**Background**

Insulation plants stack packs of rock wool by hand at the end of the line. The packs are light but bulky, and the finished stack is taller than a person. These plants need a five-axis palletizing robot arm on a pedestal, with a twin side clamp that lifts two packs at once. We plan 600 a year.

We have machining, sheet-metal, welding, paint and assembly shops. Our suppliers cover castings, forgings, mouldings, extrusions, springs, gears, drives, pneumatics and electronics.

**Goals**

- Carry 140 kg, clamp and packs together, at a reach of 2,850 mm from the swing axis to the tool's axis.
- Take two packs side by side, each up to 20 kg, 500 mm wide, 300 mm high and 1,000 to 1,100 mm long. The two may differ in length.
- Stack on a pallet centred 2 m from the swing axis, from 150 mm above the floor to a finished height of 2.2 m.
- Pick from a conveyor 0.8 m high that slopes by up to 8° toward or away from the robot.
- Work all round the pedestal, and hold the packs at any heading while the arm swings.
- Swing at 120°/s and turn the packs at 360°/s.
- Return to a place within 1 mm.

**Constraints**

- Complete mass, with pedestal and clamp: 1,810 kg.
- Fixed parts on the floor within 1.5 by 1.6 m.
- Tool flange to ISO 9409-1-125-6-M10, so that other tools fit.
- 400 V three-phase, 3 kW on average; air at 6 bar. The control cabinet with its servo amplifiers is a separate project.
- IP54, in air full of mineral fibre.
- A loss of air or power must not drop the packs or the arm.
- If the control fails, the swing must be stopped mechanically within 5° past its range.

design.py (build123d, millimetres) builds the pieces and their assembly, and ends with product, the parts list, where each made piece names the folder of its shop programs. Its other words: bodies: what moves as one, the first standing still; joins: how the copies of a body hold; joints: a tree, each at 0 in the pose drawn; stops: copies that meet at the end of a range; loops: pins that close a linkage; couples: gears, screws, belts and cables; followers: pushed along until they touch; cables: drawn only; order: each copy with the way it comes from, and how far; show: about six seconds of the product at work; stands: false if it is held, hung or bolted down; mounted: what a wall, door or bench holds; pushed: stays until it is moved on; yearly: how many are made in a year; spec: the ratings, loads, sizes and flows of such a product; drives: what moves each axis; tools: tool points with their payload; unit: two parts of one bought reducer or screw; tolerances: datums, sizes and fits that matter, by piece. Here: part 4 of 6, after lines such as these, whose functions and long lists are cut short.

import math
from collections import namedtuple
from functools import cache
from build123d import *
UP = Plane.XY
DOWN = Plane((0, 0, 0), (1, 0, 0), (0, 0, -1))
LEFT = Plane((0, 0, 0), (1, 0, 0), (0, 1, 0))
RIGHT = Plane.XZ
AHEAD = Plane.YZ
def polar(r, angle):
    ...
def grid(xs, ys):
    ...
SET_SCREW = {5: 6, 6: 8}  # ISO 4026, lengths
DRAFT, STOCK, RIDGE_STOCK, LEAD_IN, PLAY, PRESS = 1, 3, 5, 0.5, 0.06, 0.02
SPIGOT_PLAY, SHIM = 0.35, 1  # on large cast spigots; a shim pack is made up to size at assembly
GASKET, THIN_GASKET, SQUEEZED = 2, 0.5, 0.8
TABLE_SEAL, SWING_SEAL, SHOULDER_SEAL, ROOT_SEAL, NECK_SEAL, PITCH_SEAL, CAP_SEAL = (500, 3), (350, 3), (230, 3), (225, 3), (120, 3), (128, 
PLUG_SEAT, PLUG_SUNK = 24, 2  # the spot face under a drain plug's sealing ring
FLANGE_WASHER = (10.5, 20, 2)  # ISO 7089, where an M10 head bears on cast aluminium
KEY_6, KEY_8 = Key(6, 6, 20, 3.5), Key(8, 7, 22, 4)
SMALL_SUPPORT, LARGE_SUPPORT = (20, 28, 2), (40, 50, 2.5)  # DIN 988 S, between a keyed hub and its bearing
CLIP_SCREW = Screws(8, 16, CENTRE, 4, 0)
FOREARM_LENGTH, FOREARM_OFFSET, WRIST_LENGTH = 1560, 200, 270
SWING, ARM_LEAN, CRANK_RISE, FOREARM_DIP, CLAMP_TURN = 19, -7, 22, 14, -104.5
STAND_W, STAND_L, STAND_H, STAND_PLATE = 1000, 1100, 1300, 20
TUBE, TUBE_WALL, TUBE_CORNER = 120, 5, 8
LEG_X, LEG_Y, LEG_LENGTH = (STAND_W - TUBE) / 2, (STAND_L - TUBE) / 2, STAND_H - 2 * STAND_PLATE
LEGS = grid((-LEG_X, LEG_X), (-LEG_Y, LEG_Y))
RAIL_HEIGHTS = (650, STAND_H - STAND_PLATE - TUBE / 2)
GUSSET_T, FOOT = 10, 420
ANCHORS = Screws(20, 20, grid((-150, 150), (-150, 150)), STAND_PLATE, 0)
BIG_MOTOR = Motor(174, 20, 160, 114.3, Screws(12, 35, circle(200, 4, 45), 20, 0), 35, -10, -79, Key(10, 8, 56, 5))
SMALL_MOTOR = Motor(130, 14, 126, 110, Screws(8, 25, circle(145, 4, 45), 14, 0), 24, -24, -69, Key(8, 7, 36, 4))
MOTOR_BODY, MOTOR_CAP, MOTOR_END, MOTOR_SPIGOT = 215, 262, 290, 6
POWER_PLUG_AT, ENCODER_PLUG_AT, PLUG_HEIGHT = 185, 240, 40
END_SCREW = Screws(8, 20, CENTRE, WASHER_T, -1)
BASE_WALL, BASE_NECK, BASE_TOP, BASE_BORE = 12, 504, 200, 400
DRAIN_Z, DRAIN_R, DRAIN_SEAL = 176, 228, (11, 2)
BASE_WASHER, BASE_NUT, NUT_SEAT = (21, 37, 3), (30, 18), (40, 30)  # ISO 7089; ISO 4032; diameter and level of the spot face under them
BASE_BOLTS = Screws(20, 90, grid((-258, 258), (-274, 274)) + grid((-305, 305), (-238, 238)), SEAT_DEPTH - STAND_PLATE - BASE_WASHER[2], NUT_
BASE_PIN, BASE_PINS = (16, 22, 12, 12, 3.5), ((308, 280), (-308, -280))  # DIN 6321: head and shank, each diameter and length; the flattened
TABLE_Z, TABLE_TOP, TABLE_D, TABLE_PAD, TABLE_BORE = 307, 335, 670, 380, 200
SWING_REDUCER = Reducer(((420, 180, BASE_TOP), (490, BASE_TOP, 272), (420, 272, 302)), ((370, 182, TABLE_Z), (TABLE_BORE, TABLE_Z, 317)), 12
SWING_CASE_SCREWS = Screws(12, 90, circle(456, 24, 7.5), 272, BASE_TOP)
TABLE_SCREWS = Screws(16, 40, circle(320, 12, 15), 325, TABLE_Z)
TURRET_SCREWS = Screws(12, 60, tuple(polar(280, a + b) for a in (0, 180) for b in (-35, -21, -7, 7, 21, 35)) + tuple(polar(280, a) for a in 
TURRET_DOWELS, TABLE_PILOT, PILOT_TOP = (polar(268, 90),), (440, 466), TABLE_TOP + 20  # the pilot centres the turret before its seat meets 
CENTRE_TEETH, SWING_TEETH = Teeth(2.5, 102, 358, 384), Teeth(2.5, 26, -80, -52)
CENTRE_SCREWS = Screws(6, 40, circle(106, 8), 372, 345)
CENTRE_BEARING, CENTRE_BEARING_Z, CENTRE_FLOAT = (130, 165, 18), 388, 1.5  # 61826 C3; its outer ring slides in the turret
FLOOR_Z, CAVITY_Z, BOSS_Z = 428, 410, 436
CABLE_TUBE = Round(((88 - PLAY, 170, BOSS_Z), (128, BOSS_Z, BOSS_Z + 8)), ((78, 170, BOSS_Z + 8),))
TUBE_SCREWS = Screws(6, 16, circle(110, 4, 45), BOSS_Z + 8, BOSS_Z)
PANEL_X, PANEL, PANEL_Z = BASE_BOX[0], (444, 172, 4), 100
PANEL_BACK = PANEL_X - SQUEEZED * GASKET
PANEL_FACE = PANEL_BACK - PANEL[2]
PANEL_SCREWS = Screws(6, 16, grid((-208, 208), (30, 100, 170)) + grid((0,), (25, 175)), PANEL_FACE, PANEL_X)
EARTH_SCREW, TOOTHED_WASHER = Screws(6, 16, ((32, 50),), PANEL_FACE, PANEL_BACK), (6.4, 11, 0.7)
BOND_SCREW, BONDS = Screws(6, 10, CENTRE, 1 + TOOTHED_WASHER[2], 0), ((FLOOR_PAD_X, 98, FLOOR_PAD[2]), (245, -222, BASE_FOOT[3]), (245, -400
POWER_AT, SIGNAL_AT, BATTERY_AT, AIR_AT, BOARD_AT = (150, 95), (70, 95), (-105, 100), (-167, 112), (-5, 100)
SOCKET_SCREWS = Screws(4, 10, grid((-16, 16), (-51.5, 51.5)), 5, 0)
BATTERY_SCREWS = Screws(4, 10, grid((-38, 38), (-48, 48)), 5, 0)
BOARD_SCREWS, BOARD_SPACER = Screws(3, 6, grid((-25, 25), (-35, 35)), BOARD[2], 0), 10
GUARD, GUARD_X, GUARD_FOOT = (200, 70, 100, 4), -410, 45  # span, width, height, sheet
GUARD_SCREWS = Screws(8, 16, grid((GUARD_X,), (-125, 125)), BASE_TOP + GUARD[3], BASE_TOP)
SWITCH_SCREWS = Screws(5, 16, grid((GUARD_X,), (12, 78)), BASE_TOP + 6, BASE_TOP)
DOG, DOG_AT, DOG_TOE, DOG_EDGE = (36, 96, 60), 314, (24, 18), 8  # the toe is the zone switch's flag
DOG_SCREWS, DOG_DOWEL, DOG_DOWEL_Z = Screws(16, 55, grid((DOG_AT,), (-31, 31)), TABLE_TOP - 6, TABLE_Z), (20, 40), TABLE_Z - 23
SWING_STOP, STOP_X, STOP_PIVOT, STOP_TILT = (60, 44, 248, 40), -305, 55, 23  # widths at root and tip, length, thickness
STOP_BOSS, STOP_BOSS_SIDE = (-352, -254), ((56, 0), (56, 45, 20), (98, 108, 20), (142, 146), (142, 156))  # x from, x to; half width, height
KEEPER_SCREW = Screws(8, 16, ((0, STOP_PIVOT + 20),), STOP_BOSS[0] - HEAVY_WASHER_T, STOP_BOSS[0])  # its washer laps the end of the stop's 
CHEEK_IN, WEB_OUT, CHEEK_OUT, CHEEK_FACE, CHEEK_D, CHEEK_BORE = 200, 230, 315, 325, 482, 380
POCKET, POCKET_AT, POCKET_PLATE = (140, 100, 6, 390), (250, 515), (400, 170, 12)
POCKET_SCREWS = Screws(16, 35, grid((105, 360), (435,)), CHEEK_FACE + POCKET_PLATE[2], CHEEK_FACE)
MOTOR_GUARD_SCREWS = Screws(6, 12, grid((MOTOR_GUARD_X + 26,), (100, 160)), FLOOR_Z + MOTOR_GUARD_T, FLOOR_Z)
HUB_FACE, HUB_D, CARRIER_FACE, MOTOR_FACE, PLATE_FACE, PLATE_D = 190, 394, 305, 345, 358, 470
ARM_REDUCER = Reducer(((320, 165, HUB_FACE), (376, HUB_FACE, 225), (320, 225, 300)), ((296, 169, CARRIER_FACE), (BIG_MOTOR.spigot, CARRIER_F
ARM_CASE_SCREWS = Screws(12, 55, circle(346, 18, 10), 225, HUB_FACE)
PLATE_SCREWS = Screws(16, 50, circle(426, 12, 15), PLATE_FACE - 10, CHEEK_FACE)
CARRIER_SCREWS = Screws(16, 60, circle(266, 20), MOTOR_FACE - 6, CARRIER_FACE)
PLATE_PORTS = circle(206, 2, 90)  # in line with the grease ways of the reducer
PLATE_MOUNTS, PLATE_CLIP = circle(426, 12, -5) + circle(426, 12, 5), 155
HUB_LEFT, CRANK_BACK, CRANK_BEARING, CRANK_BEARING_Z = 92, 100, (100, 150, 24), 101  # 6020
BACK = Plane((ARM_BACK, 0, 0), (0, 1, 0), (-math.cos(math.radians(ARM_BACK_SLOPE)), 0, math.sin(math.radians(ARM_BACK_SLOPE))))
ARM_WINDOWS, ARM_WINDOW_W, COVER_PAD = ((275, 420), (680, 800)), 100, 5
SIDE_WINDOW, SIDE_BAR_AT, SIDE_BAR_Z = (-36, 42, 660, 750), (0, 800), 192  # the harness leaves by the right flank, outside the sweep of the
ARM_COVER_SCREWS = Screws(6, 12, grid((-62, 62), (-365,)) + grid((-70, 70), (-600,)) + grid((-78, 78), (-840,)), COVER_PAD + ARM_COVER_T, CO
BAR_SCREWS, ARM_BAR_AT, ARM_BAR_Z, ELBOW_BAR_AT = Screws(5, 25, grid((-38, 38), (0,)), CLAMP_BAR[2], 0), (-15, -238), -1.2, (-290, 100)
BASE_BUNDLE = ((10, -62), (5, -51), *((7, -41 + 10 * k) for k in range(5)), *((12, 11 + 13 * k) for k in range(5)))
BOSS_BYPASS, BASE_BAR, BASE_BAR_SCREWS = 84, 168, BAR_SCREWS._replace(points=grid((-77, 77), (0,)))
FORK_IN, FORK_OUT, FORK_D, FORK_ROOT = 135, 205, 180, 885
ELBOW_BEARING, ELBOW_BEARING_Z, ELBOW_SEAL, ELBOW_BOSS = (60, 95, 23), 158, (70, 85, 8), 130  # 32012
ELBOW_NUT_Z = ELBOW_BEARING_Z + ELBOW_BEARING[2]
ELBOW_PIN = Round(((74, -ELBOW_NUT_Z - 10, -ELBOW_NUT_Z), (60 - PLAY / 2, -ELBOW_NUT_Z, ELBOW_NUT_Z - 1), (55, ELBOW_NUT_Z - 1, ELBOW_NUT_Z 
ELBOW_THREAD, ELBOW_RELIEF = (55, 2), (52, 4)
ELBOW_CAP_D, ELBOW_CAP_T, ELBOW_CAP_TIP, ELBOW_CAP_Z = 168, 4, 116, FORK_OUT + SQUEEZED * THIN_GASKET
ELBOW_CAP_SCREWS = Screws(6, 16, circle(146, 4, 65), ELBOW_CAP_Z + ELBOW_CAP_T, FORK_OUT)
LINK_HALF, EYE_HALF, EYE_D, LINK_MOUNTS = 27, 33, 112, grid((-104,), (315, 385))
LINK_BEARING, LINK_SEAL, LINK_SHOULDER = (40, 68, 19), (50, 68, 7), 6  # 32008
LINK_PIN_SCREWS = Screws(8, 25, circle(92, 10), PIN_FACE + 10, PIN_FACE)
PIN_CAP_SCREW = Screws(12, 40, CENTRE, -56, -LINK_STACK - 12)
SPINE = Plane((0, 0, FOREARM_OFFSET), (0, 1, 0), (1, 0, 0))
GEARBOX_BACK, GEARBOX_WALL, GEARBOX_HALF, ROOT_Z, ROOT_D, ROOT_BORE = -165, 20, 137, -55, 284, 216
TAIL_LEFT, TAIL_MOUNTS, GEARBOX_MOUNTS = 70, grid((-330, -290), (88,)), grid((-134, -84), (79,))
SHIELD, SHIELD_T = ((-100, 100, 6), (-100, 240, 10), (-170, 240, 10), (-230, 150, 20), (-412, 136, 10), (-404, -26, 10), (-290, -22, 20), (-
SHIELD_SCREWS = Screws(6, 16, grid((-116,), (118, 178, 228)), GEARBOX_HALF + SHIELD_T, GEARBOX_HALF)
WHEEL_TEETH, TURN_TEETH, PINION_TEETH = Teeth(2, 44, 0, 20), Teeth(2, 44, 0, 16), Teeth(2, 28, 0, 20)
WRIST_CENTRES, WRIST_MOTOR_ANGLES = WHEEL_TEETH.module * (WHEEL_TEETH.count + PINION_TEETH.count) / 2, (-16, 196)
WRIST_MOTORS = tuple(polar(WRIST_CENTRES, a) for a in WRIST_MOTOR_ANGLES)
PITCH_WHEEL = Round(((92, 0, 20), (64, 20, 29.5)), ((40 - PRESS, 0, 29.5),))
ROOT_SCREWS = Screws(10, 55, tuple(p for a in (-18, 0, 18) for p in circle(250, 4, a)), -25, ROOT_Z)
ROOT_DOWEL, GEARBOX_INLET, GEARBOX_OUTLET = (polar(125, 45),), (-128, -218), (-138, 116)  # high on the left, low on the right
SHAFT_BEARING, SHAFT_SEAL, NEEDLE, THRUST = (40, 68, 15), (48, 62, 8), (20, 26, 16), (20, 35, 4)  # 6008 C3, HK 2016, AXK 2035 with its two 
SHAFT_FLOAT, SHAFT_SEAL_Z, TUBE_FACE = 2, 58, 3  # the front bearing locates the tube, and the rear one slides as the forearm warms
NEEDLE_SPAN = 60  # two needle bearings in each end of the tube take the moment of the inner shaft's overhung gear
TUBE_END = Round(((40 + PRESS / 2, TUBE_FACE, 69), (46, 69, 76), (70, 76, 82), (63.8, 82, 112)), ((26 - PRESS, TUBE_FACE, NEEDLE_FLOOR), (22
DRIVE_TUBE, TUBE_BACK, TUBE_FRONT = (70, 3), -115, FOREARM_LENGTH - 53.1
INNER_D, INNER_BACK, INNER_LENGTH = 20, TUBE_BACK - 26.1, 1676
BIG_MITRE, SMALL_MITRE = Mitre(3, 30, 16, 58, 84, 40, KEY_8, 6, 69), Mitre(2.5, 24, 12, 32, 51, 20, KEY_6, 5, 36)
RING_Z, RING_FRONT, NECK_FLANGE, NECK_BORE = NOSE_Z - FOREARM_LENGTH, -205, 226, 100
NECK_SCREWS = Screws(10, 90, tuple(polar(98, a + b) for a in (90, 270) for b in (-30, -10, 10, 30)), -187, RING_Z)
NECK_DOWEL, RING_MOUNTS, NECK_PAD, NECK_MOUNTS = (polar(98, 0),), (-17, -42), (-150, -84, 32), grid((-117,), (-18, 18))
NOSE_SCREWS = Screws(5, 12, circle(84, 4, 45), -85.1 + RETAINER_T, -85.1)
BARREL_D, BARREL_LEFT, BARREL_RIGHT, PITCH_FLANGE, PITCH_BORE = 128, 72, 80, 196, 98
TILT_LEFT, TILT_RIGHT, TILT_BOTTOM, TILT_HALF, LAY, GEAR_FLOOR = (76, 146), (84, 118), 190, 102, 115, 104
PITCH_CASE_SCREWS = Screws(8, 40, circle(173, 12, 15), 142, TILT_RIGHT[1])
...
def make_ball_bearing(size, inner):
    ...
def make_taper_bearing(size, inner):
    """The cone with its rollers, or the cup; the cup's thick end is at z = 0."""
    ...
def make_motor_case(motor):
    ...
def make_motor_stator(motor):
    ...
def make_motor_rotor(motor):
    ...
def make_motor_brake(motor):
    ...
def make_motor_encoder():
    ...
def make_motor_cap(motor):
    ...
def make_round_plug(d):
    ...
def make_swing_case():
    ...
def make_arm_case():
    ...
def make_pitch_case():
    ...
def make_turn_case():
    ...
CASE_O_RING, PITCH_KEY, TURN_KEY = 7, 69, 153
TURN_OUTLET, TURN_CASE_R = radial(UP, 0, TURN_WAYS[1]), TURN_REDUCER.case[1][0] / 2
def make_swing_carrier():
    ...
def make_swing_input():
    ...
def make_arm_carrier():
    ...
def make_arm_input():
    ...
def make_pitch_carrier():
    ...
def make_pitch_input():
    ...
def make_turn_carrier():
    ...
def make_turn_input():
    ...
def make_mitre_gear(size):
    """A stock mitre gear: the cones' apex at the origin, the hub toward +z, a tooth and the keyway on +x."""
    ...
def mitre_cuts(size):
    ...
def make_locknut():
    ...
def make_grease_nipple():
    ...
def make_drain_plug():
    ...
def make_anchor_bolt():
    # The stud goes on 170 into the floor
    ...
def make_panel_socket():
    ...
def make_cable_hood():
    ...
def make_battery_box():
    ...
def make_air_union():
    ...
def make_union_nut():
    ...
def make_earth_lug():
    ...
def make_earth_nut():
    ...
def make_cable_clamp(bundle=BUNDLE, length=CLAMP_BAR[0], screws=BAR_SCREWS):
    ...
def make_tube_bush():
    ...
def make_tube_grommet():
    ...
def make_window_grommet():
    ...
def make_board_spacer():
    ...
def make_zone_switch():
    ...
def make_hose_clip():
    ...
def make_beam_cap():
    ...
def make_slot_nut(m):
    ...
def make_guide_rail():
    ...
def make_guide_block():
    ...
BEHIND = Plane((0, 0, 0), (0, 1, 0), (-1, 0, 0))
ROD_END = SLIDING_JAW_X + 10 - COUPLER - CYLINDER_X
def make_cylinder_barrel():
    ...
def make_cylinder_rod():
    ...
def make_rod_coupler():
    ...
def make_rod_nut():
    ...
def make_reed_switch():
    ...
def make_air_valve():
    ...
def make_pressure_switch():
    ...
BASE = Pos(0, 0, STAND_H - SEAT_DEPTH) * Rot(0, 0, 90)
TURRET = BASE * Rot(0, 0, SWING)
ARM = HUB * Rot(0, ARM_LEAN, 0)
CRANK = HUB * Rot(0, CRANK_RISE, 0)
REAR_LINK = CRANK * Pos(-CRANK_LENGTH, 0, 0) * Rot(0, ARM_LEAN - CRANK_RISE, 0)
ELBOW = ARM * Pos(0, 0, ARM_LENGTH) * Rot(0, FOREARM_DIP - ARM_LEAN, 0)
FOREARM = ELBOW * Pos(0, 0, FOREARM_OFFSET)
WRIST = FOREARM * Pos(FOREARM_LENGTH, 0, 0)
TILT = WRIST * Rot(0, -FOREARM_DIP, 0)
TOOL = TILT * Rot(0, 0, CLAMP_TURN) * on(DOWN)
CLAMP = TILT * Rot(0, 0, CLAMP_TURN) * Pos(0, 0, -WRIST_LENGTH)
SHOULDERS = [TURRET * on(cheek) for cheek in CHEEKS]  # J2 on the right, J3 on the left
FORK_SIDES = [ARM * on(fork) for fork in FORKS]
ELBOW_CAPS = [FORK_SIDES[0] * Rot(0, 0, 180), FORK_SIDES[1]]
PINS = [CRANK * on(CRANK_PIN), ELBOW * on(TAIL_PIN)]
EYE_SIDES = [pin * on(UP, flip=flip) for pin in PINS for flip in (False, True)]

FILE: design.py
BIG_MOTORS = [TURRET * on(SWING_MOTOR, 0, 180), SHOULDERS[0] * on(UP, MOTOR_FACE, -90), SHOULDERS[1] * on(UP, MOTOR_FACE, 90)]
SMALL_MOTORS = [ELBOW * on(seat) for seat in WRIST_MOTOR_SEATS]  # J4 on the left, J5 on the right
BIG_ROTORS = [TURRET * on(SWING_MOTOR, 0, meshed(180, 0, CENTRE_TEETH, SWING_TEETH)), *BIG_MOTORS[1:]]
SMALL_ROTORS = [ELBOW * on(SPINE, GEARBOX_BACK, meshed(a, wheel, WHEEL_TEETH, PINION_TEETH), at, flip=True) for a, wheel, at in zip(WRIST_MOTOR_ANGLES, (180, 0), WRIST_MOTORS)]
POWER_PLUGS, ENCODER_PLUGS = [[frame * on(AHEAD, motor.body / 2, at=(0, z)) for frames, motor in ((BIG_MOTORS, BIG_MOTOR), (SMALL_MOTORS, SMALL_MOTOR)) for frame in frames]
                              for z in (POWER_PLUG_AT, ENCODER_PLUG_AT)]
DRIVE, INNER = FOREARM * on(AHEAD, 0, 180), FOREARM * on(AHEAD)
TUBE_ENDS = [DRIVE * on(UP, TUBE_BACK), DRIVE * on(UP, TUBE_FRONT, flip=True)]
CROSS_TURN = 180 + 180 / SMALL_MITRE[1]
LAY_TURN = meshed(90, CROSS_TURN + FOREARM_DIP, SIDE_TEETH, SIDE_TEETH)
WRIST_SHAFTS = [WRIST * on(LEFT, 0, CROSS_TURN), TILT * on(LAY_AXIS, 0, LAY_TURN)]
PITCH_SHAFT = WRIST * on(RIGHT, 0, 180 + 180 / BIG_MITRE[1])
TURN_SHAFT = TILT * on(DOWN, 0, 180 / SMALL_MITRE[1] - LAY_TURN)
BIG_MITRES, SMALL_MITRES = [DRIVE * on(UP, FOREARM_LENGTH, flip=True), PITCH_SHAFT], [INNER * on(UP, FOREARM_LENGTH, flip=True), *WRIST_SHAFTS, TURN_SHAFT * on(UP, LAY)]
STEADIES = [DRIVE * on(UP, TUBE_BACK + k * (TUBE_FRONT - TUBE_BACK) // 3) for k in (1, 2)]
NEEDLES = [end * on(UP, z) for z in (TUBE_FACE, TUBE_FACE + NEEDLE_SPAN) for end in TUBE_ENDS] + STEADIES
CLAMP_BARS = [ARM * on(BACK, ARM_BAR_Z, at=ARM_BAR_AT), ELBOW * on(RIGHT, GEARBOX_HALF + SHIELD_T, at=ELBOW_BAR_AT), ARM * on(RIGHT, SIDE_BAR_Z, at=SIDE_BAR_AT), TURRET * on(TURRET_BAR)]
BASE_CLAMP = BASE * on(BASE_CLAMP_PLANE)
BUFFERS = [*[TURRET * on(seat) for seat in TURRET_SEATS], *[ARM * on(seat) for seat in ARM_SEATS]]
EARTH_PLACE = BASE * on(AHEAD, PANEL_BACK, at=EARTH_SCREW.points[0])
BOND_PLACES = [BASE * Pos(*at) * Rot(0, 0, angle) for at, angle in zip(BONDS, (0, 135, -135))]
WRIST_BEARINGS = [shaft * on(UP, z) for shaft in WRIST_SHAFTS for z in (52, GEAR_FLOOR - WRIST_BEARING[2])]
PANEL_OUT = lambda at: BASE * on(AHEAD, PANEL_FACE, at=at, flip=True)
BOARD_PLACE = BASE * on(AHEAD, PANEL_BACK + BOARD_SPACER, at=BOARD_AT)
CLIPS = [*[FOREARM * Pos(x, y, HOSE_PAD_TOP) for x, y in HOSE_PADS], TILT * on(WRIST_CLIP), CLAMP * on(UP, YOKE_TOP, 90, YOKE_CLIP_AT),
         *[side * on(UP, PLATE_FACE, 90 + 90 * way, polar(math.hypot(*PLATE_MOUNTS[0]), way * PLATE_CLIP)) for side, way in zip(SHOULDERS, (-1, 1))]]
GREASE_PORTS = [  # inlet and outlet, on either side of the gears: J1, J2, J3, elbow gearbox, side gears, J4, J5
    (TURRET * on(UP, FLOOR_Z - 1, at=TURRET_PORTS[0]), BASE * on(LEFT, BASE_NECK / 2 - PLUG_SUNK, at=(0, -DRAIN_Z))),
    *[[side * on(UP, MOTOR_FACE, at=p) for p in PLATE_PORTS[::way]] for side, way in zip(SHOULDERS, (1, -1))],
    (ELBOW * on(LEFT, GEARBOX_HALF, at=GEARBOX_INLET), ELBOW * on(RIGHT, GEARBOX_HALF - PLUG_SUNK, at=GEARBOX_OUTLET)),
    [TILT * on(LEFT, WRIST_COVER_SCREWS.head, at=p) for p in COVER_PORTS],
    (WRIST * on(UP, PITCH_INLET), TILT * on(RIGHT, -PITCH_CAP.outside[0][1])),
    (TILT * on(AHEAD, TURN_INLET[0], at=(0, -TURN_INLET[1])), TILT * on(DOWN) * on(TURN_OUTLET, TURN_CASE_R - PLUG_SUNK))]
NIPPLES = [*[inlet for inlet, _ in GREASE_PORTS], *[ARM * on(inlet, FORK_INLET_R) for inlet in FORK_INLETS], *[REAR_LINK * on(inlet, EYE_D / 2) for inlet in EYE_INLETS]]
PLUGS = [*[outlet for _, outlet in GREASE_PORTS], TURRET * on(UP, FLOOR_Z - 1, at=TURRET_PORTS[1])]
SIDE_PLATE_PLACE = CLAMP * on(RIGHT, BEAM_W / 2 - BEAM_LINES[0], at=(SIDE_PLATE_X, BEAM_MID))
END_BEAMS = [CLAMP * Pos(0, y, BEAM_MID) * Rot(0, 0, end) * Pos((BEAM_LENGTH + BEAM_W) / 2, 0) * on(RIGHT) for end in (0, 180) for y in MODULES]
BEAM_CAPS = [end_beam * on(end, (BEAM_GAUGE + BEAM_W) / 2) for end_beam in END_BEAMS for end in (UP, DOWN)]
FIXED_JAWS = [CLAMP * Pos(FIXED_JAW_X, y, BEAM_BOTTOM) * Rot(0, 0, 180) for y in MODULES]
SLIDING_JAWS = [CLAMP * Pos(SLIDING_JAW_X, y, BEAM_BOTTOM - GUIDE_H) for y in MODULES]
JAWS = FIXED_JAWS + SLIDING_JAWS
GUIDES = [CLAMP * Pos(GUIDE_X, y, BEAM_BOTTOM) for y in BEAM_LINES]
BLOCKS = [jaw * Pos(x, y, 0) for jaw in SLIDING_JAWS for x, y in grid(BLOCK_X, PAIR)]
CYLINDERS = [CLAMP * Pos(CYLINDER_X, y, CYLINDER_Z) for y in MODULES]
BRACKETS = [cylinder * end for cylinder in CYLINDERS for end in (Rot(0, 0, 180), Pos(CYLINDER[2], 0, 0))]
EARS = [(bracket * on(RIGHT), flank_screws(EAR_SCREWS, way)) for bracket in BRACKETS for way in (1, -1)]
VALVE_PLACE, PAN_PLACE = CLAMP * Pos(*VALVE_AT, YOKE_TOP), CLAMP * on(UP, YOKE_TOP)
REED_AT = (CYLINDER[2] - 70, 20, 1.5 - CYLINDER[0] / 2)


def each(frames, screws):
    return [(frame, screws) for frame in frames]


# Every set of screws (set with threadlocker; the cap screws are ISO 4762, grade 12.9), with the frames in which it stands.
FASTENERS = {
    "Base bolt": [(BASE, BASE_BOLTS)],
    "Swing case screw": [(BASE, SWING_CASE_SCREWS)],
    "Table screw": [(TURRET, TABLE_SCREWS)],
    "Turret screw": [(TURRET, TURRET_SCREWS)],
    "Centre gear screw": [(TURRET, CENTRE_SCREWS)],
    "Cable tube screw": [(TURRET, TUBE_SCREWS)],
    "Dog screw": [(TURRET, DOG_SCREWS)],
    "Keeper screw": [(BASE * on(AHEAD), KEEPER_SCREW)],
    "Guard screw": [(BASE, GUARD_SCREWS)],
    "Switch screw": [(BASE, SWITCH_SCREWS)],
    "Panel screw": [(BASE * on(AHEAD), PANEL_SCREWS)],
    "Socket screw": each(map(PANEL_OUT, (POWER_AT, SIGNAL_AT)), SOCKET_SCREWS) + [(PANEL_OUT(BATTERY_AT), BATTERY_SCREWS)],
    "Board screw": [(BOARD_PLACE, BOARD_SCREWS)],
    "Pocket screw": [(TURRET * on(RIGHT), flank_screws(POCKET_SCREWS, way)) for way in (1, -1)],
    "Arm case screw": each([ARM * on(RIGHT), CRANK * on(LEFT)], ARM_CASE_SCREWS),
    "Shoulder screw": each(SHOULDERS, PLATE_SCREWS),
    "Carrier screw": each(SHOULDERS, CARRIER_SCREWS),
    "Main motor screw": each(BIG_MOTORS, BIG_MOTOR.screws),
    "Wrist motor screw": each(SMALL_MOTORS, SMALL_MOTOR.screws),
    "End screw": each([BIG_ROTORS[0] * on(DOWN, 1 - BIG_MOTOR.end), *[rotor * on(DOWN, 1 - SMALL_MOTOR.end) for rotor in SMALL_ROTORS],
                       *[shaft * on(UP, SIDE_TEETH.z1) for shaft in WRIST_SHAFTS]], END_SCREW),
    "Arm cover screw": [(ARM * on(BACK), ARM_COVER_SCREWS)],
    "Elbow cap screw": each(ELBOW_CAPS, ELBOW_CAP_SCREWS),
    "Link pin screw": each(PINS, LINK_PIN_SCREWS),
    "Pin cap screw": each(PINS, PIN_CAP_SCREW),
    "Forearm screw": [(INNER, on_washers(ROOT_SCREWS))],
    "Shield screw": [(ELBOW * on(RIGHT), SHIELD_SCREWS)],
    "Clip screw": each(CLIPS, CLIP_SCREW),
    "Nose screw": [(WRIST * on(AHEAD), NOSE_SCREWS)],
    "Neck screw": [(WRIST * on(AHEAD), on_washers(NECK_SCREWS))],
    "Pitch case screw": [(TILT * on(RIGHT), PITCH_CASE_SCREWS)],
    "Pitch carrier screw": [(WRIST * on(RIGHT), PITCH_CARRIER_SCREWS)],
    "Pitch cap screw": [(TILT * on(RIGHT), PITCH_CAP_SCREWS)],
    "Cartridge screw": [(WRIST * on(LEFT), CARTRIDGE_SCREWS)],
    "Lay screw": [(TILT * on(LAY_AXIS), LAY_SCREWS)],
    "Wrist cover screw": [(TILT * on(LEFT), WRIST_COVER_SCREWS)],
    "Turn case screw": [(TILT * on(DOWN), TURN_CASE_SCREWS)],
    "Flange screw": [(TOOL, FLANGE_SCREWS)],
    "Tool screw": [(TOOL, on_washers(TOOL_SCREWS, TOOL_WASHER))],
    "Yoke screw": [(CLAMP, on_washers(YOKE_SCREWS, CLAMP_WASHER))],
    "End beam screw": each([CLAMP * Pos(0, y, BEAM_MID) * on(end, BEAM_LENGTH / 2) for end in (AHEAD, BEHIND) for y in MODULES], END_BEAM_SCREWS),

    "Jaw screw": each(FIXED_JAWS, on_washers(JAW_SCREWS, CLAMP_WASHER)),
    "Guide screw": each(GUIDES, GUIDE_SCREWS),
    "Block screw": each(BLOCKS, BLOCK_SCREWS),
    "Cylinder screw": each([bracket * on(AHEAD) for bracket in BRACKETS], CYLINDER_SCREWS),
    "Ear screw": EARS,
    "Earth screw": [(BASE * on(AHEAD), EARTH_SCREW)],
    "Cable clamp screw": each(CLAMP_BARS, BAR_SCREWS) + [(BASE_CLAMP, BASE_BAR_SCREWS)],
    "Bond screw": each(BOND_PLACES, BOND_SCREW),
    "Motor guard screw": [(TURRET, MOTOR_GUARD_SCREWS)],
    "Side plate screw": [(SIDE_PLATE_PLACE, SIDE_PLATE_SCREWS)],
    "Valve screw": [(VALVE_PLACE, VALVE_SCREWS)],
    "Pan screw": [(PAN_PLACE, PAN_SCREWS)],
}


def clocking(plane, face, points, flip=False):
    """The place of a diamond dowel whose head stands out of a face, with its lands on the pitch circle."""
    (x, y), = points
    return on(plane, face, math.degrees(math.atan2(y, x)), (x, y), flip) * Pos(0, 0, -10)


DIAMOND_DOWELS = [*[WRIST * clocking(AHEAD, z, NECK_DOWEL) for z in (RING_Z, RING_FRONT)], TOOL * clocking(UP, WRIST_LENGTH, TOOL_DOWEL), TOOL * clocking(UP, YOKE_FACE, YOKE_DOWEL),
                  TURRET * clocking(UP, TABLE_TOP, TURRET_DOWELS), FOREARM * clocking(AHEAD, ROOT_Z, ROOT_DOWEL)]
SMALL_DOWELS = [WRIST * clocking(RIGHT, BARREL_RIGHT, PITCH_DOWEL), TOOL * clocking(UP, FLANGE_SCREWS.face, FLANGE_DOWEL, flip=True)]


def screws_of(name, make=make_cap_screw):
    return [frame * on(UP, s.head, at=p, flip=s.head < s.face) * make(s.m, s.length) for frame, s in FASTENERS[name] for p in s.points]


def washers_under(size, *names):
    return [frame * on(UP, s.head, at=p, flip=s.head > s.face) * make_washer(size) for name in names for frame, s in FASTENERS[name] for p in s.points]


def slot_nuts_under(*names):
    return [frame * on(UP, s.face, at=p, flip=s.head < s.face) * make_slot_nut(s.m) for name in names for frame, s in FASTENERS[name] for p in s.points]


def set_screws(frames, cuts, bore):
    cut, = cuts
    return [frame * on(cut.plane, bore / 2 + SET_SCREW[cut.tap], at=cut.points[0]) * make_set_screw(cut.tap) for frame in frames]


def at_all(places, piece):
    return [place * piece for place in places]


if __name__ == "__main__":
    assembly = Compound(children=[
        Pos(0, 0, STAND_H - STAND_PLATE) * make_top_plate(),  # Top plate-1
        *at_all([Pos(x, y, STAND_H / 2) for x, y in LEGS], make_leg()),  # Leg
        *at_all([Pos(x, 0, z) * on(RIGHT) for z in RAIL_HEIGHTS for x in (-LEG_X, LEG_X)], make_long_rail()),  # Long rail
        *at_all([Pos(0, y, z) * on(AHEAD) for z in RAIL_HEIGHTS for y in (-LEG_Y, LEG_Y)], make_short_rail()),  # Short rail
        *at_all([Pos(x, y, RAIL_HEIGHTS[1] - TUBE / 2) * Rot(0, 0, a) * Pos(TUBE / 2, 0, 0) * on(RIGHT, -GUSSET_T / 2) for x, y in LEGS for a in (180 * (x > 0), 90 + 180 * (y > 0))], make_gusset()),  # Gusset
        *at_all([Pos(x, y, 0) for x, y in LEGS], make_foot_plate()),  # Foot plate
        *at_all([Pos(x, y, STAND_PLATE) * Rot(0, 0, 90 * k) * Pos(TUBE / 2, 0, 0) * on(RIGHT, -GUSSET_T / 2) for x, y in LEGS for k in range(4)], make_foot_rib()),  # Foot rib
        *at_all([Pos(x, y, ANCHORS.head) for x, y in spread(ANCHORS.points, LEGS)], make_anchor_bolt()),  # Anchor bolt

        BASE * make_base(),  # Base-1
        BASE * Pos(*BASE_PINS[0]) * make_base_pin(False),  # Round base pin-1
        BASE * on(UP, 0, math.degrees(math.atan2(*BASE_PINS[0][::-1])), BASE_PINS[1]) * make_base_pin(True),  # Flattened base pin-1
        *at_all([BASE * on(UP, z, at=p) for z in (BASE_BOLTS.head, NUT_SEAT[1]) for p in BASE_BOLTS.points], make_washer(BASE_WASHER)),  # Base washer
        *at_all([BASE * on(UP, BASE_BOLTS.face, at=p) for p in BASE_BOLTS.points], make_base_nut()),  # Base nut
        BASE * on(AHEAD, PANEL_FACE) * make_connector_plate(),  # Connector plate-1
        *at_all(map(PANEL_OUT, (POWER_AT, SIGNAL_AT)), make_panel_socket()),  # Panel socket
        PANEL_OUT(POWER_AT) * Rot(0, 0, 180) * make_cable_hood(),  # Power hood-1
        PANEL_OUT(SIGNAL_AT) * Rot(0, 0, 180) * make_cable_hood(),  # Signal hood-1
        PANEL_OUT(BATTERY_AT) * make_battery_box(),  # Battery box-1
        PANEL_OUT(AIR_AT) * make_air_union(),  # Air union-1
        BASE * on(AHEAD, PANEL_BACK, at=AIR_AT) * make_union_nut(),  # Union nut-1
        BASE * on(AHEAD, (PANEL_BACK + PANEL_X - GASKET) / 2) * make_panel_gasket(),  # Panel gasket-1
        *at_all([EARTH_PLACE, *BOND_PLACES], make_washer(TOOTHED_WASHER)),  # Toothed washer
        *at_all([place * on(UP, TOOTHED_WASHER[2]) for place in (EARTH_PLACE, *BOND_PLACES)], make_earth_lug()),  # Earth lug
        EARTH_PLACE * on(UP, BOND_SCREW.head) * make_earth_nut(),  # Earth nut-1
        BOARD_PLACE * make_battery_board(),  # Battery board-1
        *at_all([BOARD_PLACE * Pos(x, y, -BOARD_SPACER) for x, y in BOARD_SCREWS.points], make_board_spacer()),  # Board spacer
        BASE * Pos(GUARD_X, 45, BASE_TOP) * make_zone_switch(),  # Zone switch-1
        BASE * Pos(GUARD_X, 0, BASE_TOP) * make_switch_guard(),  # Switch guard-1
        BASE * on(STOP_PLANE, -SWING_STOP[3] / 2, -STOP_TILT) * make_swing_stop(),  # Swing stop-1
        BASE * on(STOP_PLANE, STOP_BOSS[0] - STOP_X) * make_stop_pin(),  # Stop pin-1
        BASE_CLAMP * make_cable_clamp(BASE_BUNDLE, BASE_BAR, BASE_BAR_SCREWS),  # Base clamp-1
        BASE * in_groove(DRAIN, DRAIN_SEAL, BASE_TOP, 1) * make_face_ring(DRAIN_SEAL),  # Drain O ring-1
        BASE * make_swing_case(),  # Swing reducer case-1
        BASE * on(UP, SWING_REDUCER.case[0][1] + CASE_O_RING) * make_o_ring(SWING_REDUCER.case[0][0]),  # Swing O ring-1
        TURRET * make_swing_carrier(),  # Swing reducer carrier-1
        TURRET * make_swing_input(),  # Swing reducer input-1
        TURRET * make_swing_table(),  # Swing table-1
        TURRET * in_groove(UP, SWING_SEAL, TABLE_Z, -1) * make_face_ring(SWING_SEAL),  # Carrier O ring-1
        TURRET * in_groove(UP, TABLE_SEAL, TABLE_TOP, -1) * make_face_ring(TABLE_SEAL),  # Table O ring-1
        TURRET * make_swing_dog(),  # Swing dog-1
        TURRET * Pos(DOG_AT, 0, DOG_DOWEL_Z) * make_dowel(DOG_DOWEL[0] + PRESS, DOG_DOWEL[1]),  # Dog dowel-1
        TURRET * make_centre_gear(),  # Centre gear-1
        TURRET * on(UP, CENTRE_BEARING_Z) * make_ball_bearing(CENTRE_BEARING, True),  # Centre bearing inner-1
        TURRET * on(UP, CENTRE_BEARING_Z) * make_ball_bearing(CENTRE_BEARING, False),  # Centre bearing outer-1
        BIG_ROTORS[0] * make_swing_pinion(),  # Swing pinion-1
        FASTENERS["End screw"][0][0] * make_large_end_washer(),  # Large end washer-1
        TURRET * make_cable_tube(),  # Cable tube-1
        TURRET * on(UP, CABLE_TUBE.outside[0][1]) * make_tube_bush(),  # Tube bush-1
        TURRET * on(UP, TUBE_SCREWS.head) * make_tube_grommet(),  # Tube grommet-1
        *at_all([TURRET * on(RIGHT, side * (CHEEK_IN + WEB_OUT) / 2) for side in (1, -1)], make_window_grommet()),  # Window grommet
        *at_all([TURRET * on(UP, 184), TURRET * on(UP, 420, flip=True)], make_lip_seal(88, 110, 12)),  # Tube seal

        TURRET * make_turret(),  # Turret-1
        TURRET * on(UP, FLOOR_Z) * make_motor_guard(),  # Motor guard-1
        *at_all(BUFFERS, make_buffer()),  # Buffer
        *at_all([TURRET * on(RIGHT, z) for z in (CHEEK_FACE, -POCKET_SCREWS.head)], make_pocket_plate()),  # Pocket plate
        *at_all([TURRET * on(AHEAD, POCKET_AT[0], 180 * (way < 0), (way * (POCKET_SCREWS.head + POCKET[0] / 2), POCKET_AT[1]), way < 0) for way in (-1, 1)], make_fork_pocket()),  # Fork pocket
        *at_all(SHOULDERS, make_shoulder_plate()),  # Shoulder plate
        ARM * on(RIGHT) * make_arm_case(),  # Arm reducer case-1
        CRANK * on(LEFT) * make_arm_case(),  # Crank reducer case-1
        *at_all([side * on(UP, ARM_REDUCER.case[0][1] + CASE_O_RING) for side in SHOULDERS], make_o_ring(ARM_REDUCER.case[0][0])),  # Arm O ring
        SHOULDERS[0] * make_arm_carrier(),  # Arm reducer carrier-1
        SHOULDERS[1] * make_arm_carrier(),  # Crank reducer carrier-1
        BIG_ROTORS[1] * on(UP, -MOTOR_FACE) * make_arm_input(),  # Arm reducer input-1
        BIG_ROTORS[2] * on(UP, -MOTOR_FACE) * make_arm_input(),  # Crank reducer input-1
        *at_all(BIG_MOTORS, make_motor_case(BIG_MOTOR)),  # Main motor case
        *at_all(BIG_MOTORS, make_motor_stator(BIG_MOTOR)),  # Main motor stator
        *at_all(BIG_ROTORS, make_motor_rotor(BIG_MOTOR)),  # Main motor rotor
        *at_all(BIG_MOTORS, make_motor_brake(BIG_MOTOR)),  # Main motor brake
        *at_all(BIG_MOTORS, make_motor_encoder()),  # Main motor encoder
        *at_all(BIG_MOTORS, make_motor_cap(BIG_MOTOR)),  # Main motor cap
        *at_all([motor * on(UP, -MOTOR_SPIGOT / 2) for motor in BIG_MOTORS], make_o_ring(BIG_MOTOR.spigot)),  # Main O ring
        *at_all([side * in_groove(UP, SHOULDER_SEAL, CARRIER_FACE, -1) for side in SHOULDERS], make_face_ring(SHOULDER_SEAL)),  # Shoulder O ring

        ARM * make_lower_arm(),  # Lower arm-1
        ARM * on(BACK, COVER_PAD) * make_arm_cover(),  # Arm cover-1
        CRANK * make_crank(),  # Crank-1
        ARM * on(LEFT, CRANK_BEARING_Z) * make_ball_bearing(CRANK_BEARING, True),  # Crank bearing inner-1
        ARM * on(LEFT, CRANK_BEARING_Z) * make_ball_bearing(CRANK_BEARING, False),  # Crank bearing outer-1
        REAR_LINK * make_rear_link(),  # Rear link-1
        *at_all(PINS, make_link_pin()),  # Link pin
        *at_all(PINS, make_link_spacer()),  # Link spacer
        *at_all(PINS, make_pin_cap()),  # Pin cap
        PINS[1] * on(UP, -TAIL_LEFT) * make_pin_plug(),  # Pin plug-1
        *at_all([side * on(UP, LINK_SHOULDER) for side in EYE_SIDES], make_taper_bearing(LINK_BEARING, True)),  # Link bearing cone
        *at_all([side * on(UP, LINK_SHOULDER) for side in EYE_SIDES], make_taper_bearing(LINK_BEARING, False)),  # Link bearing cup
        *at_all([side * on(UP, EYE_HALF - LEAD_IN, flip=True) for side in EYE_SIDES], make_lip_seal(*LINK_SEAL)),  # Link seal
        ELBOW * on(LEFT) * make_elbow_pin(),  # Elbow pin-1
        ELBOW * on(LEFT, ELBOW_NUT_Z) * make_locknut(),  # Elbow locknut-1
        *at_all(FORK_SIDES, make_elbow_spacer()),  # Elbow spacer
        *at_all([side * on(UP, ELBOW_BEARING_Z) for side in FORK_SIDES], make_taper_bearing(ELBOW_BEARING, True)),  # Elbow bearing cone
        *at_all([side * on(UP, ELBOW_BEARING_Z) for side in FORK_SIDES], make_taper_bearing(ELBOW_BEARING, False)),  # Elbow bearing cup
        *at_all([side * on(UP, FORK_IN + 5) for side in FORK_SIDES], make_lip_seal(*ELBOW_SEAL)),  # Elbow seal
        *at_all([side * on(UP, ELBOW_BEARING_Z - SHIM) for side in FORK_SIDES], make_shim(60, 75)),  # Large shim
        *at_all([side * on(UP, (FORK_OUT + ELBOW_CAP_Z - THIN_GASKET) / 2) for side in ELBOW_CAPS], make_elbow_gasket()),  # Elbow gasket
        *at_all([side * on(UP, ELBOW_CAP_Z) for side in ELBOW_CAPS], make_elbow_cap()),  # Elbow cap
        *at_all(CLAMP_BARS, make_cable_clamp()),  # Cable clamp

        ELBOW * make_elbow_housing(),  # Elbow housing-1
        ELBOW * on(RIGHT, GEARBOX_HALF) * make_cable_shield(),  # Cable shield-1
        FOREARM * make_forearm(),  # Forearm-1
        FOREARM * in_groove(AHEAD, ROOT_SEAL, ROOT_Z, -1) * make_face_ring(ROOT_SEAL),  # Root O ring-1
        *at_all(CLIPS, make_hose_clip()),  # Hose clip
        *at_all(SMALL_MOTORS, make_motor_case(SMALL_MOTOR)),  # Wrist motor case
        *at_all(SMALL_MOTORS, make_motor_stator(SMALL_MOTOR)),  # Wrist motor stator
        *at_all(SMALL_ROTORS, make_motor_rotor(SMALL_MOTOR)),  # Wrist motor rotor
        *at_all(SMALL_MOTORS, make_motor_brake(SMALL_MOTOR)),  # Wrist motor brake
        *at_all(SMALL_MOTORS, make_motor_encoder()),  # Wrist motor encoder
        *at_all(SMALL_MOTORS, make_motor_cap(SMALL_MOTOR)),  # Wrist motor cap
        *at_all([motor * on(UP, -MOTOR_SPIGOT / 2) for motor in SMALL_MOTORS], make_o_ring(SMALL_MOTOR.spigot)),  # Wrist O ring
        *at_all(POWER_PLUGS, make_round_plug(28)),  # Power plug
        *at_all(ENCODER_PLUGS, make_round_plug(16)),  # Encoder plug
        *at_all([SMALL_ROTORS[0] * on(UP, SMALL_MOTOR.end - 1), SMALL_ROTORS[1] * on(UP, SMALL_MOTOR.shoulder, flip=True)], make_wrist_pinion()),  # Wrist pinion
        *at_all([frame for frame, _ in FASTENERS["End screw"][1:]], make_small_end_washer()),  # Small end washer
        TUBE_ENDS[0] * make_pitch_wheel(),  # Pitch wheel-1
        TUBE_ENDS[0] * on(UP, PITCH_WHEEL.outside[-1][2]) * make_shim(*LARGE_SUPPORT),  # Large support ring-1
        INNER * on(UP, INNER_BACK) * make_turn_wheel(),  # Turn wheel-1
        TUBE_ENDS[0] * on(UP, TUBE_END.outside[2][2]) * make_drive_tube(),  # Drive tube-1
        *at_all(TUBE_ENDS, make_tube_end()),  # Tube end
        *at_all([end * on(UP, TUBE_END.outside[0][2], flip=True) for end in TUBE_ENDS], make_wear_sleeve()),  # Wear sleeve
        *at_all(STEADIES, make_shaft_steady()),  # Shaft steady
        INNER * on(UP, INNER_BACK) * make_inner_shaft(),  # Inner shaft-1
        *at_all([end * on(UP, 32) for end in TUBE_ENDS], make_ball_bearing(SHAFT_BEARING, True)),  # Shaft bearing inner
        *at_all([end * on(UP, 32) for end in TUBE_ENDS], make_ball_bearing(SHAFT_BEARING, False)),  # Shaft bearing outer
        *at_all([end * on(UP, SHAFT_SEAL_Z, flip=True) for end in TUBE_ENDS], make_lip_seal(*SHAFT_SEAL)),  # Shaft seal
        *at_all(NEEDLES, unit([ring(NEEDLE[0] + PLAY, NEEDLE[1], 0, NEEDLE[2])])),  # Needle bearing
        *at_all([end * on(UP, TUBE_FACE - THRUST[2]) for end in TUBE_ENDS], unit([ring(THRUST[0] + 0.2, THRUST[1], 0, THRUST[2])])),  # Thrust bearing
        INNER * on(UP, INNER_BACK + INNER_GROOVE[1]) * make_circlip(),  # Circlip-1
        *at_all([shaft * Pos(SHAFT_BEARING[0] / 2 - KEY_8.sunk, 0, z) for shaft, z in zip([*TUBE_ENDS, PITCH_SHAFT], (TUBE_KEY, TUBE_KEY, PITCH_KEY))], make_key(KEY_8)),  # Large key
        *at_all([shaft * Pos(INNER_D / 2 - KEY_6.sunk, 0, z) for shaft, keys in zip([INNER * on(UP, INNER_BACK), *WRIST_SHAFTS, TURN_SHAFT], (INNER_KEYS, WRIST_KEYS, WRIST_KEYS, [TURN_KEY])) for z in keys], make_key(KEY_6)),  # Small key
        *at_all(BIG_MITRES, make_mitre_gear(BIG_MITRE)),  # Large mitre gear
        *at_all(SMALL_MITRES, make_mitre_gear(SMALL_MITRE)),  # Small mitre gear
        *at_all([gear * on(UP, SMALL_MITRE.mounting) for gear in SMALL_MITRES] + [INNER * on(UP, INNER_BACK - SHIM)], make_shim(20, 28)),  # Small shim
        *at_all([side * on(UP, LINK_SHOULDER - SHIM) for side in EYE_SIDES] + [gear * on(UP, BIG_MITRE.mounting) for gear in BIG_MITRES], make_shim(40, 50)),  # Medium shim
        *(set_screws(SMALL_MITRES, mitre_cuts(SMALL_MITRE), INNER_D) + set_screws([INNER * on(UP, INNER_BACK)], TURN_WHEEL_CUTS, INNER_D)),  # Small set screw
        *(set_screws(BIG_MITRES, mitre_cuts(BIG_MITRE), BIG_MITRE.bore) + set_screws(TUBE_ENDS[:1], PITCH_WHEEL_CUTS, BIG_MITRE.bore)),  # Large set screw

        WRIST * on(AHEAD) * make_wrist_ring(),  # Wrist ring-1
        WRIST * on(AHEAD, NOSE_SCREWS.face) * make_nose_retainer(),  # Nose retainer-1
        WRIST * make_wrist_housing(),  # Wrist housing-1
        WRIST * in_groove(AHEAD, NECK_SEAL, RING_FRONT, 1) * make_face_ring(NECK_SEAL),  # Neck O ring-1
        WRIST * in_groove(RIGHT, PITCH_SEAL, BARREL_RIGHT, 1) * make_face_ring(PITCH_SEAL),  # Pitch O ring-1
        TILT * in_groove(RIGHT, CAP_SEAL, PITCH_CAP_SCREWS.face, -1) * make_face_ring(CAP_SEAL),  # Cap O ring-1
        WRIST * in_groove(LEFT, CARTRIDGE_SEAL, BARREL_LEFT, -1) * make_face_ring(CARTRIDGE_SEAL),  # Cartridge O ring-1
        TILT * make_tilt_body(),  # Tilt body-1
        TILT * on(RIGHT) * make_pitch_case(),  # Pitch reducer case-1
        WRIST * on(RIGHT) * make_pitch_carrier(),  # Pitch reducer carrier-1
        PITCH_SHAFT * make_pitch_input(),  # Pitch reducer input-1
        TILT * on(LEFT) * make_pitch_cap(),  # Pitch cap-1
        WRIST * on(LEFT) * make_cross_cartridge(),  # Cross cartridge-1
        TILT * on(LAY_AXIS) * make_lay_cartridge(),  # Lay cartridge-1
        WRIST * on(LEFT, 87) * make_ball_bearing(TILT_BEARING, True),  # Tilt bearing inner-1
        WRIST * on(LEFT, 87) * make_ball_bearing(TILT_BEARING, False),  # Tilt bearing outer-1
        WRIST * on(LEFT, TILT_LEFT[0] + 1) * make_lip_seal(*TILT_SEAL),  # Tilt seal-1
        *at_all(WRIST_SHAFTS, make_wrist_shaft()),  # Wrist shaft
        *at_all(WRIST_BEARINGS, make_ball_bearing(WRIST_BEARING, True)),  # Wrist bearing inner
        *at_all(WRIST_BEARINGS, make_ball_bearing(WRIST_BEARING, False)),  # Wrist bearing outer
        *at_all([WRIST * on(LEFT, GEAR_FLOOR), TILT * on(LAY_AXIS, GEAR_FLOOR)], make_side_retainer()),  # Side retainer
        *at_all(WRIST_SHAFTS, make_side_gear()),  # Side gear
        *at_all([shaft * on(UP, GEAR_FLOOR + k * SMALL_SUPPORT[2]) for shaft in WRIST_SHAFTS for k in (0, 1)], make_shim(*SMALL_SUPPORT)),  # Small support ring
        TILT * on(LEFT, (TILT_LEFT[1] + WRIST_COVER_Z - THIN_GASKET) / 2) * make_cover_gasket(),  # Cover gasket-1
        TILT * on(LEFT, WRIST_COVER_Z) * make_wrist_cover(),  # Wrist cover-1
        TILT * on(DOWN) * make_turn_case(),  # Turn reducer case-1
        TILT * on(DOWN, TURN_REDUCER.case[0][1] + CASE_O_RING) * make_o_ring(TURN_REDUCER.case[0][0]),  # Turn O ring-1
        TOOL * make_turn_carrier(),  # Turn reducer carrier-1
        TURN_SHAFT * make_turn_input(),  # Turn reducer input-1
        TOOL * make_tool_flange(),  # Tool flange-1
        *at_all(DIAMOND_DOWELS, make_diamond_dowel()),  # Diamond dowel
        *at_all(SMALL_DOWELS, make_diamond_dowel(SMALL_DOWEL)),  # Small dowel
        *washers_under(FLANGE_WASHER, "Forearm screw", "Neck screw"),  # Flange washer

        *at_all(NIPPLES, make_grease_nipple()),  # Grease nipple
        *at_all(PLUGS, make_drain_plug()),  # Drain plug

        TOOL * make_tool_adapter(),  # Tool adapter-1
        CLAMP * on(UP, BEAM_TOP) * make_yoke_plate(),  # Yoke plate-1
        PAN_PLACE * make_hose_pan(),  # Hose pan-1
        PAN_PLACE * on(PAN_OUTLET, PAN[0] / 2 + PAN[2]) * make_pan_grommet(),  # Pan grommet-1
        *washers_under(TOOL_WASHER, "Tool screw"),  # Tool washer
        *washers_under(CLAMP_WASHER, "Yoke screw", "Jaw screw", "Keeper screw"),  # Clamp washer
        *at_all([CLAMP * on(AHEAD, at=(y, BEAM_MID)) for y in BEAM_LINES], make_long_beam()),  # Long beam
        *at_all(END_BEAMS, make_end_beam()),  # End beam
        *at_all(BEAM_CAPS, make_beam_cap()),  # Beam cap
        SIDE_PLATE_PLACE * make_side_plate(),  # Side plate-1
        *at_all([jaw * on(UP, -JAW_HEAD[2]) for jaw in FIXED_JAWS], make_jaw_head()),  # Jaw head
        *at_all([jaw * on(UP, -JAW_HEAD[2]) for jaw in SLIDING_JAWS], make_carriage_plate()),  # Carriage plate
        *at_all([jaw * on(AHEAD) for jaw in FIXED_JAWS], make_jaw_plate()),  # Jaw plate
        *at_all([jaw * on(AHEAD) for jaw in SLIDING_JAWS], make_face_plate()),  # Face plate
        *at_all([jaw * Pos(JAW_PLATE[2], y, -JAW_HEAD[2]) * on(RIGHT, -JAW_RIB[2] / 2) for jaw in JAWS for y in JAW_RIBS], make_jaw_rib()),  # Jaw rib
        *at_all([jaw * Pos(JAW_PLATE[2] + sum(JAW_RIB[:2]) / 2, y, -JAW_HEAD[2] - JAW_PLATE[1] / 2) * Rot(0, RIB_SLOPE, 0) * on(AHEAD) for jaw in FIXED_JAWS for y in JAW_RIBS], make_rib_flange()),  # Rib flange
        *at_all([jaw * on(UP, -JAW_HEAD[2] - JAW_PLATE[1] - JAW_LIP[2]) for jaw in JAWS], make_jaw_lip()),  # Jaw lip
        *at_all([jaw * on(AHEAD, -PAD[2]) for jaw in SLIDING_JAWS + FIXED_JAWS], make_jaw_pad()),  # Jaw pad
        *at_all([jaw * on(AHEAD, 10) for jaw in SLIDING_JAWS], make_rod_lug()),  # Rod lug
        *at_all(GUIDES, make_guide_rail()),  # Guide rail
        *at_all([place * on(UP, GUIDE_H) for place in BLOCKS], make_guide_block()),  # Guide block
        *at_all(BRACKETS, make_cylinder_bracket()),  # Cylinder bracket
        *at_all(CYLINDERS, make_cylinder_barrel()),  # Cylinder barrel
        *at_all(CYLINDERS, make_cylinder_rod()),  # Cylinder rod
        *at_all([cylinder * on(AHEAD, ROD_END) for cylinder in CYLINDERS], make_rod_coupler()),  # Rod coupler
        *at_all([cylinder * on(AHEAD, ROD_END + COUPLER + ROD_LUG[2]) for cylinder in CYLINDERS], make_rod_nut()),  # Rod nut
        *at_all([cylinder * Pos(*REED_AT) for cylinder in CYLINDERS], make_reed_switch()),  # Reed switch
        VALVE_PLACE * make_air_valve(),  # Air valve-1
        VALVE_PLACE * on(AHEAD, VALVE_FACE, at=SENSOR_AT, flip=True) * make_pressure_switch(),  # Pressure switch-1
        *slot_nuts_under("Yoke screw", "Jaw screw", "Ear screw", "Side plate screw"),  # Large slot nut
        *slot_nuts_under("Guide screw"),  # Small slot nut

        *screws_of("Base bolt", make_hex_screw),  # Base bolt
        *screws_of("Swing case screw"),  # Swing case screw
        *screws_of("Table screw"),  # Table screw
        *screws_of("Turret screw"),  # Turret screw
        *screws_of("Centre gear screw"),  # Centre gear screw
        *screws_of("Cable tube screw"),  # Cable tube screw
        *screws_of("Dog screw"),  # Dog screw
        *screws_of("Keeper screw"),  # Keeper screw
        *screws_of("Guard screw"),  # Guard screw
        *screws_of("Switch screw"),  # Switch screw
        *screws_of("Panel screw"),  # Panel screw
        *screws_of("Socket screw"),  # Socket screw
        *screws_of("Board screw"),  # Board screw
        *screws_of("Pocket screw", make_hex_screw),  # Pocket screw
        *screws_of("Arm case screw"),  # Arm case screw
        *screws_of("Shoulder screw"),  # Shoulder screw
        *screws_of("Carrier screw"),  # Carrier screw
        *screws_of("Main motor screw"),  # Main motor screw
        *screws_of("Wrist motor screw"),  # Wrist motor screw
        *screws_of("End screw"),  # End screw
        *screws_of("Arm cover screw"),  # Arm cover screw
        *screws_of("Elbow cap screw"),  # Elbow cap screw
        *screws_of("Link pin screw"),  # Link pin screw
        *screws_of("Pin cap screw"),  # Pin cap screw
        *screws_of("Forearm screw"),  # Forearm screw
        *screws_of("Shield screw"),  # Shield screw
        *screws_of("Clip screw"),  # Clip screw
        *screws_of("Nose screw"),  # Nose screw
        *screws_of("Neck screw"),  # Neck screw
        *screws_of("Pitch case screw"),  # Pitch case screw
        *screws_of("Pitch carrier screw"),  # Pitch carrier screw
        *screws_of("Pitch cap screw"),  # Pitch cap screw
        *screws_of("Cartridge screw"),  # Cartridge screw
        *screws_of("Lay screw"),  # Lay screw
        *screws_of("Wrist cover screw"),  # Wrist cover screw
        *screws_of("Turn case screw"),  # Turn case screw
        *screws_of("Flange screw"),  # Flange screw
        *screws_of("Tool screw"),  # Tool screw
        *screws_of("Yoke screw"),  # Yoke screw
        *screws_of("End beam screw"),  # End beam screw
        *screws_of("Jaw screw"),  # Jaw screw
        *screws_of("Guide screw"),  # Guide screw
        *screws_of("Block screw"),  # Block screw
        *screws_of("Cylinder screw"),  # Cylinder screw
        *screws_of("Ear screw"),  # Ear screw
        *screws_of("Valve screw"),  # Valve screw
        *screws_of("Earth screw"),  # Earth screw
        *screws_of("Cable clamp screw"),  # Cable clamp screw
        *screws_of("Bond screw"),  # Bond screw
        *screws_of("Motor guard screw"),  # Motor guard screw
        *screws_of("Side plate screw"),  # Side plate screw
        *screws_of("Pan screw", make_button_screw),  # Pan screw
    ])


# ================================================================ the product
def some(name, *numbers):
    return [f"{name}-{k}" for k in numbers]


def every(name, count):
    return some(name, *range(1, count + 1))


def nth(k, *names):
    return [f"{name}-{k}" for name in names]


def screw_sets(name, *which):
    """The copies of a screw, set by set, each with the way that it comes from."""
    sets, first = [], 1
    for frame, s in FASTENERS[name]:
        sets.append((some(name, *range(first, first + len(s.points))), way(frame, z=math.copysign(1, s.head - s.face)), s.length))
        first += len(s.points)
    return [sets[k - 1] for k in which] or sets


def screws(*names, of=()):
    return [copy for name in names for copies, _, _ in screw_sets(name, *of) for copy in copies]


def spot(frame, x=0, y=0, z=0):
    return [round(v, 3) for v in (frame * Pos(x, y, z)).position]


def way(frame, x=0, y=0, z=0):
    return list(((frame * Pos(x, y, z)).position - frame.position).normalized())


def put(copies, toward=(0, 0, 1), travel=150):
    return {"put": [copies] if isinstance(copies, str) else copies, "from": toward, "travel": travel}


def drive_in(name, *which):
    return [put(copies, toward, length + 25) for copies, toward, length in screw_sets(name, *which)]


def set_on(name, places, *numbers):
    return [put(f"{name}-{k}", way(places[k - 1], z=1), 40) for k in numbers]


def group(name, first, *steps):
    return {"group": name, "steps": [{"put": [first] if isinstance(first, str) else first}, *steps]}


def hinge(name, carrier, moves, frame, z=0, **more):
    return {"name": name, "type": "hinge", "on": carrier, "moves": moves, "at": spot(frame, z=z), "axis": way(frame, z=1), **more}


def motor_parts(kind, k):
    return [f"{kind} motor {part}-{k}" for part in ("case", "stator", "brake", "encoder", "cap")]


def reducer_parts(kind):
    return [f"{kind} reducer {part}-1" for part in ("case", "carrier", "input")]


def bearing(kind, k=1):
    return nth(k, f"{kind} bearing inner", f"{kind} bearing outer")


YELLOW, GREY, GREEN, BLACK, RED = "#e6c84f paint", "#4b525b paint", "#7fa583 paint", "#1e2022 paint", "#b3202c plastic"
S235, S355, C45, GEAR_STEEL, ALLOY = "mild steel S235", "structural steel S355", "steel C45", "case-hardening steel 16MnCr5", "alloy steel 42CrMo4"
IRON, DUCTILE, A356, AL, PROFILE, SHEET_AL, NBR = "cast iron", "ductile iron", "aluminium A356", "aluminium 6061-T6", "aluminium 6063-T6", "aluminium 5052-H32", "rubber NBR"
MADE = {  # material, finish, machined features
    "Top plate": (S235, GREEN, TOP_PLATE_CUTS), "Leg": (S235, GREEN), "Long rail": (S235, GREEN), "Short rail": (S235, GREEN), "Gusset": (S235, GREEN),
    "Foot plate": (S235, GREEN), "Foot rib": (S235, GREEN),
    "Base": (IRON, GREY, BASE_CUTS), "Connector plate": (S235, "#33383d paint", PANEL_CUTS), "Battery board": ("FR4", "green plastic"), "Switch guard": (S235, "zinc steel"),
    "Swing table": (DUCTILE, YELLOW, SWING_TABLE_CUTS), "Swing dog": (C45, YELLOW, DOG_CUTS),  # the table's rim takes the dog's blow in an overrun
    "Large end washer": (S235, "blackened steel"), "Small end washer": (S235, "blackened steel"), "Cable tube": (C45, "blackened steel"),
    "Turret": (DUCTILE, YELLOW, TURRET_CUTS), "Pocket plate": (S235, "#7b8088 paint"), "Fork pocket": (S235, "#7b8088 paint"), "Shoulder plate": (IRON, YELLOW, SHOULDER_PLATE_CUTS),
    "Lower arm": (DUCTILE, YELLOW, LOWER_ARM_CUTS), "Arm cover": (S235, YELLOW), "Crank": (DUCTILE, YELLOW, CRANK_CUTS), "Rear link": (DUCTILE, YELLOW, REAR_LINK_CUTS),
    "Link pin": (ALLOY, "zinc steel", LINK_PIN_CUTS), "Link spacer": (C45, "steel"), "Pin cap": (C45, "zinc steel"),
    "Elbow pin": (ALLOY, "steel"), "Elbow spacer": (C45, "steel"), "Elbow cap": (S235, "#56657a paint"),
    "Elbow housing": (A356, YELLOW, ELBOW_HOUSING_CUTS), "Cable shield": (S235, YELLOW, SHIELD_CUTS), "Forearm": (A356, YELLOW, FOREARM_CUTS),
    "Drive tube": (S355, "steel"), "Tube end": (S355, "steel"), "Inner shaft": ("hardened shaft steel", "steel"),
    "Wrist ring": (AL, "#3c4350 paint", WRIST_RING_CUTS), "Nose retainer": (S235, "blackened steel"), "Side retainer": (S235, "blackened steel"),
    "Wrist housing": (A356, YELLOW, WRIST_HOUSING_CUTS), "Tilt body": (A356, YELLOW, TILT_BODY_CUTS), "Pitch cap": (AL, YELLOW, PITCH_CAP_CUTS), "Cross cartridge": (C45, "steel"), "Lay cartridge": (C45, "steel"),
    "Wrist shaft": (ALLOY, "steel", WRIST_SHAFT_CUTS), "Wrist cover": (AL, YELLOW, WRIST_COVER_CUTS), "Tool flange": (C45, "blackened steel", TOOL_FLANGE_CUTS),
    "Tool adapter": (AL, "aluminium"), "Yoke plate": (AL, "aluminium", YOKE_CUTS), "Long beam": (PROFILE, "aluminium", LONG_BEAM_CUTS), "End beam": (PROFILE, "aluminium"),
    "Jaw head": (AL, "aluminium"), "Carriage plate": (AL, "aluminium"), "Jaw plate": (AL, "aluminium"), "Jaw rib": (AL, "#d9b521 paint"), "Rib flange": (AL, "#d9b521 paint"), "Jaw lip": (AL, "aluminium"),
    **dict.fromkeys(("Panel gasket", "Elbow gasket", "Cover gasket"), (NBR, "black rubber")),
    "Shaft steady": (AL, "aluminium"), "Swing stop": (S355, "blackened steel"), "Motor guard": (S235, YELLOW), "Side plate": (AL, "aluminium"), "Face plate": (AL, "aluminium"),
    "Jaw pad": (NBR, "#5f9a7c plastic"), "Rod lug": (AL, "aluminium"), "Cylinder bracket": (S235, "zinc steel"), "Hose pan": (SHEET_AL, "aluminium"),
}
pieces = {name: {"folder": name.lower().replace(" ", "_"), "material": material, "finish": finish, "threads": threads(sum(cuts, []))} for name, (material, finish, *cuts) in MADE.items()}
pieces["Elbow pin"]["threads"] = [screw_thread(True, *ELBOW_THREAD, [0, 0, ELBOW_PIN.outside[-1][1]], [0, 0, ELBOW_PIN.outside[-1][2]])]
pieces.update({name: {"bought": f"ISO4762 M{sets[0][1].m}x{sets[0][1].length}", "finish": "blackened steel"} for name, sets in FASTENERS.items()})
for name, standard, s in (("Pocket screw", "ISO4017", POCKET_SCREWS), ("Base bolt", "ISO4017", BASE_BOLTS), ("Pan screw", "ISO7380", PAN_SCREWS)):
    pieces[name] = {"bought": f"{standard} M{s.m}x{s.length}", "finish": "zinc steel"}
pieces["Base nut"], pieces["Base washer"] = [{"bought": f"{standard} M{BASE_BOLTS.m}", "finish": "zinc steel"} for standard in ("ISO4032", "ISO7089")]


def buy(name, what, grams, finish="steel", material="steel", tapped_holes=()):
    pieces[name] = {"bought": what, "grams": grams, "finish": finish, "material": material, "threads": list(tapped_holes)}
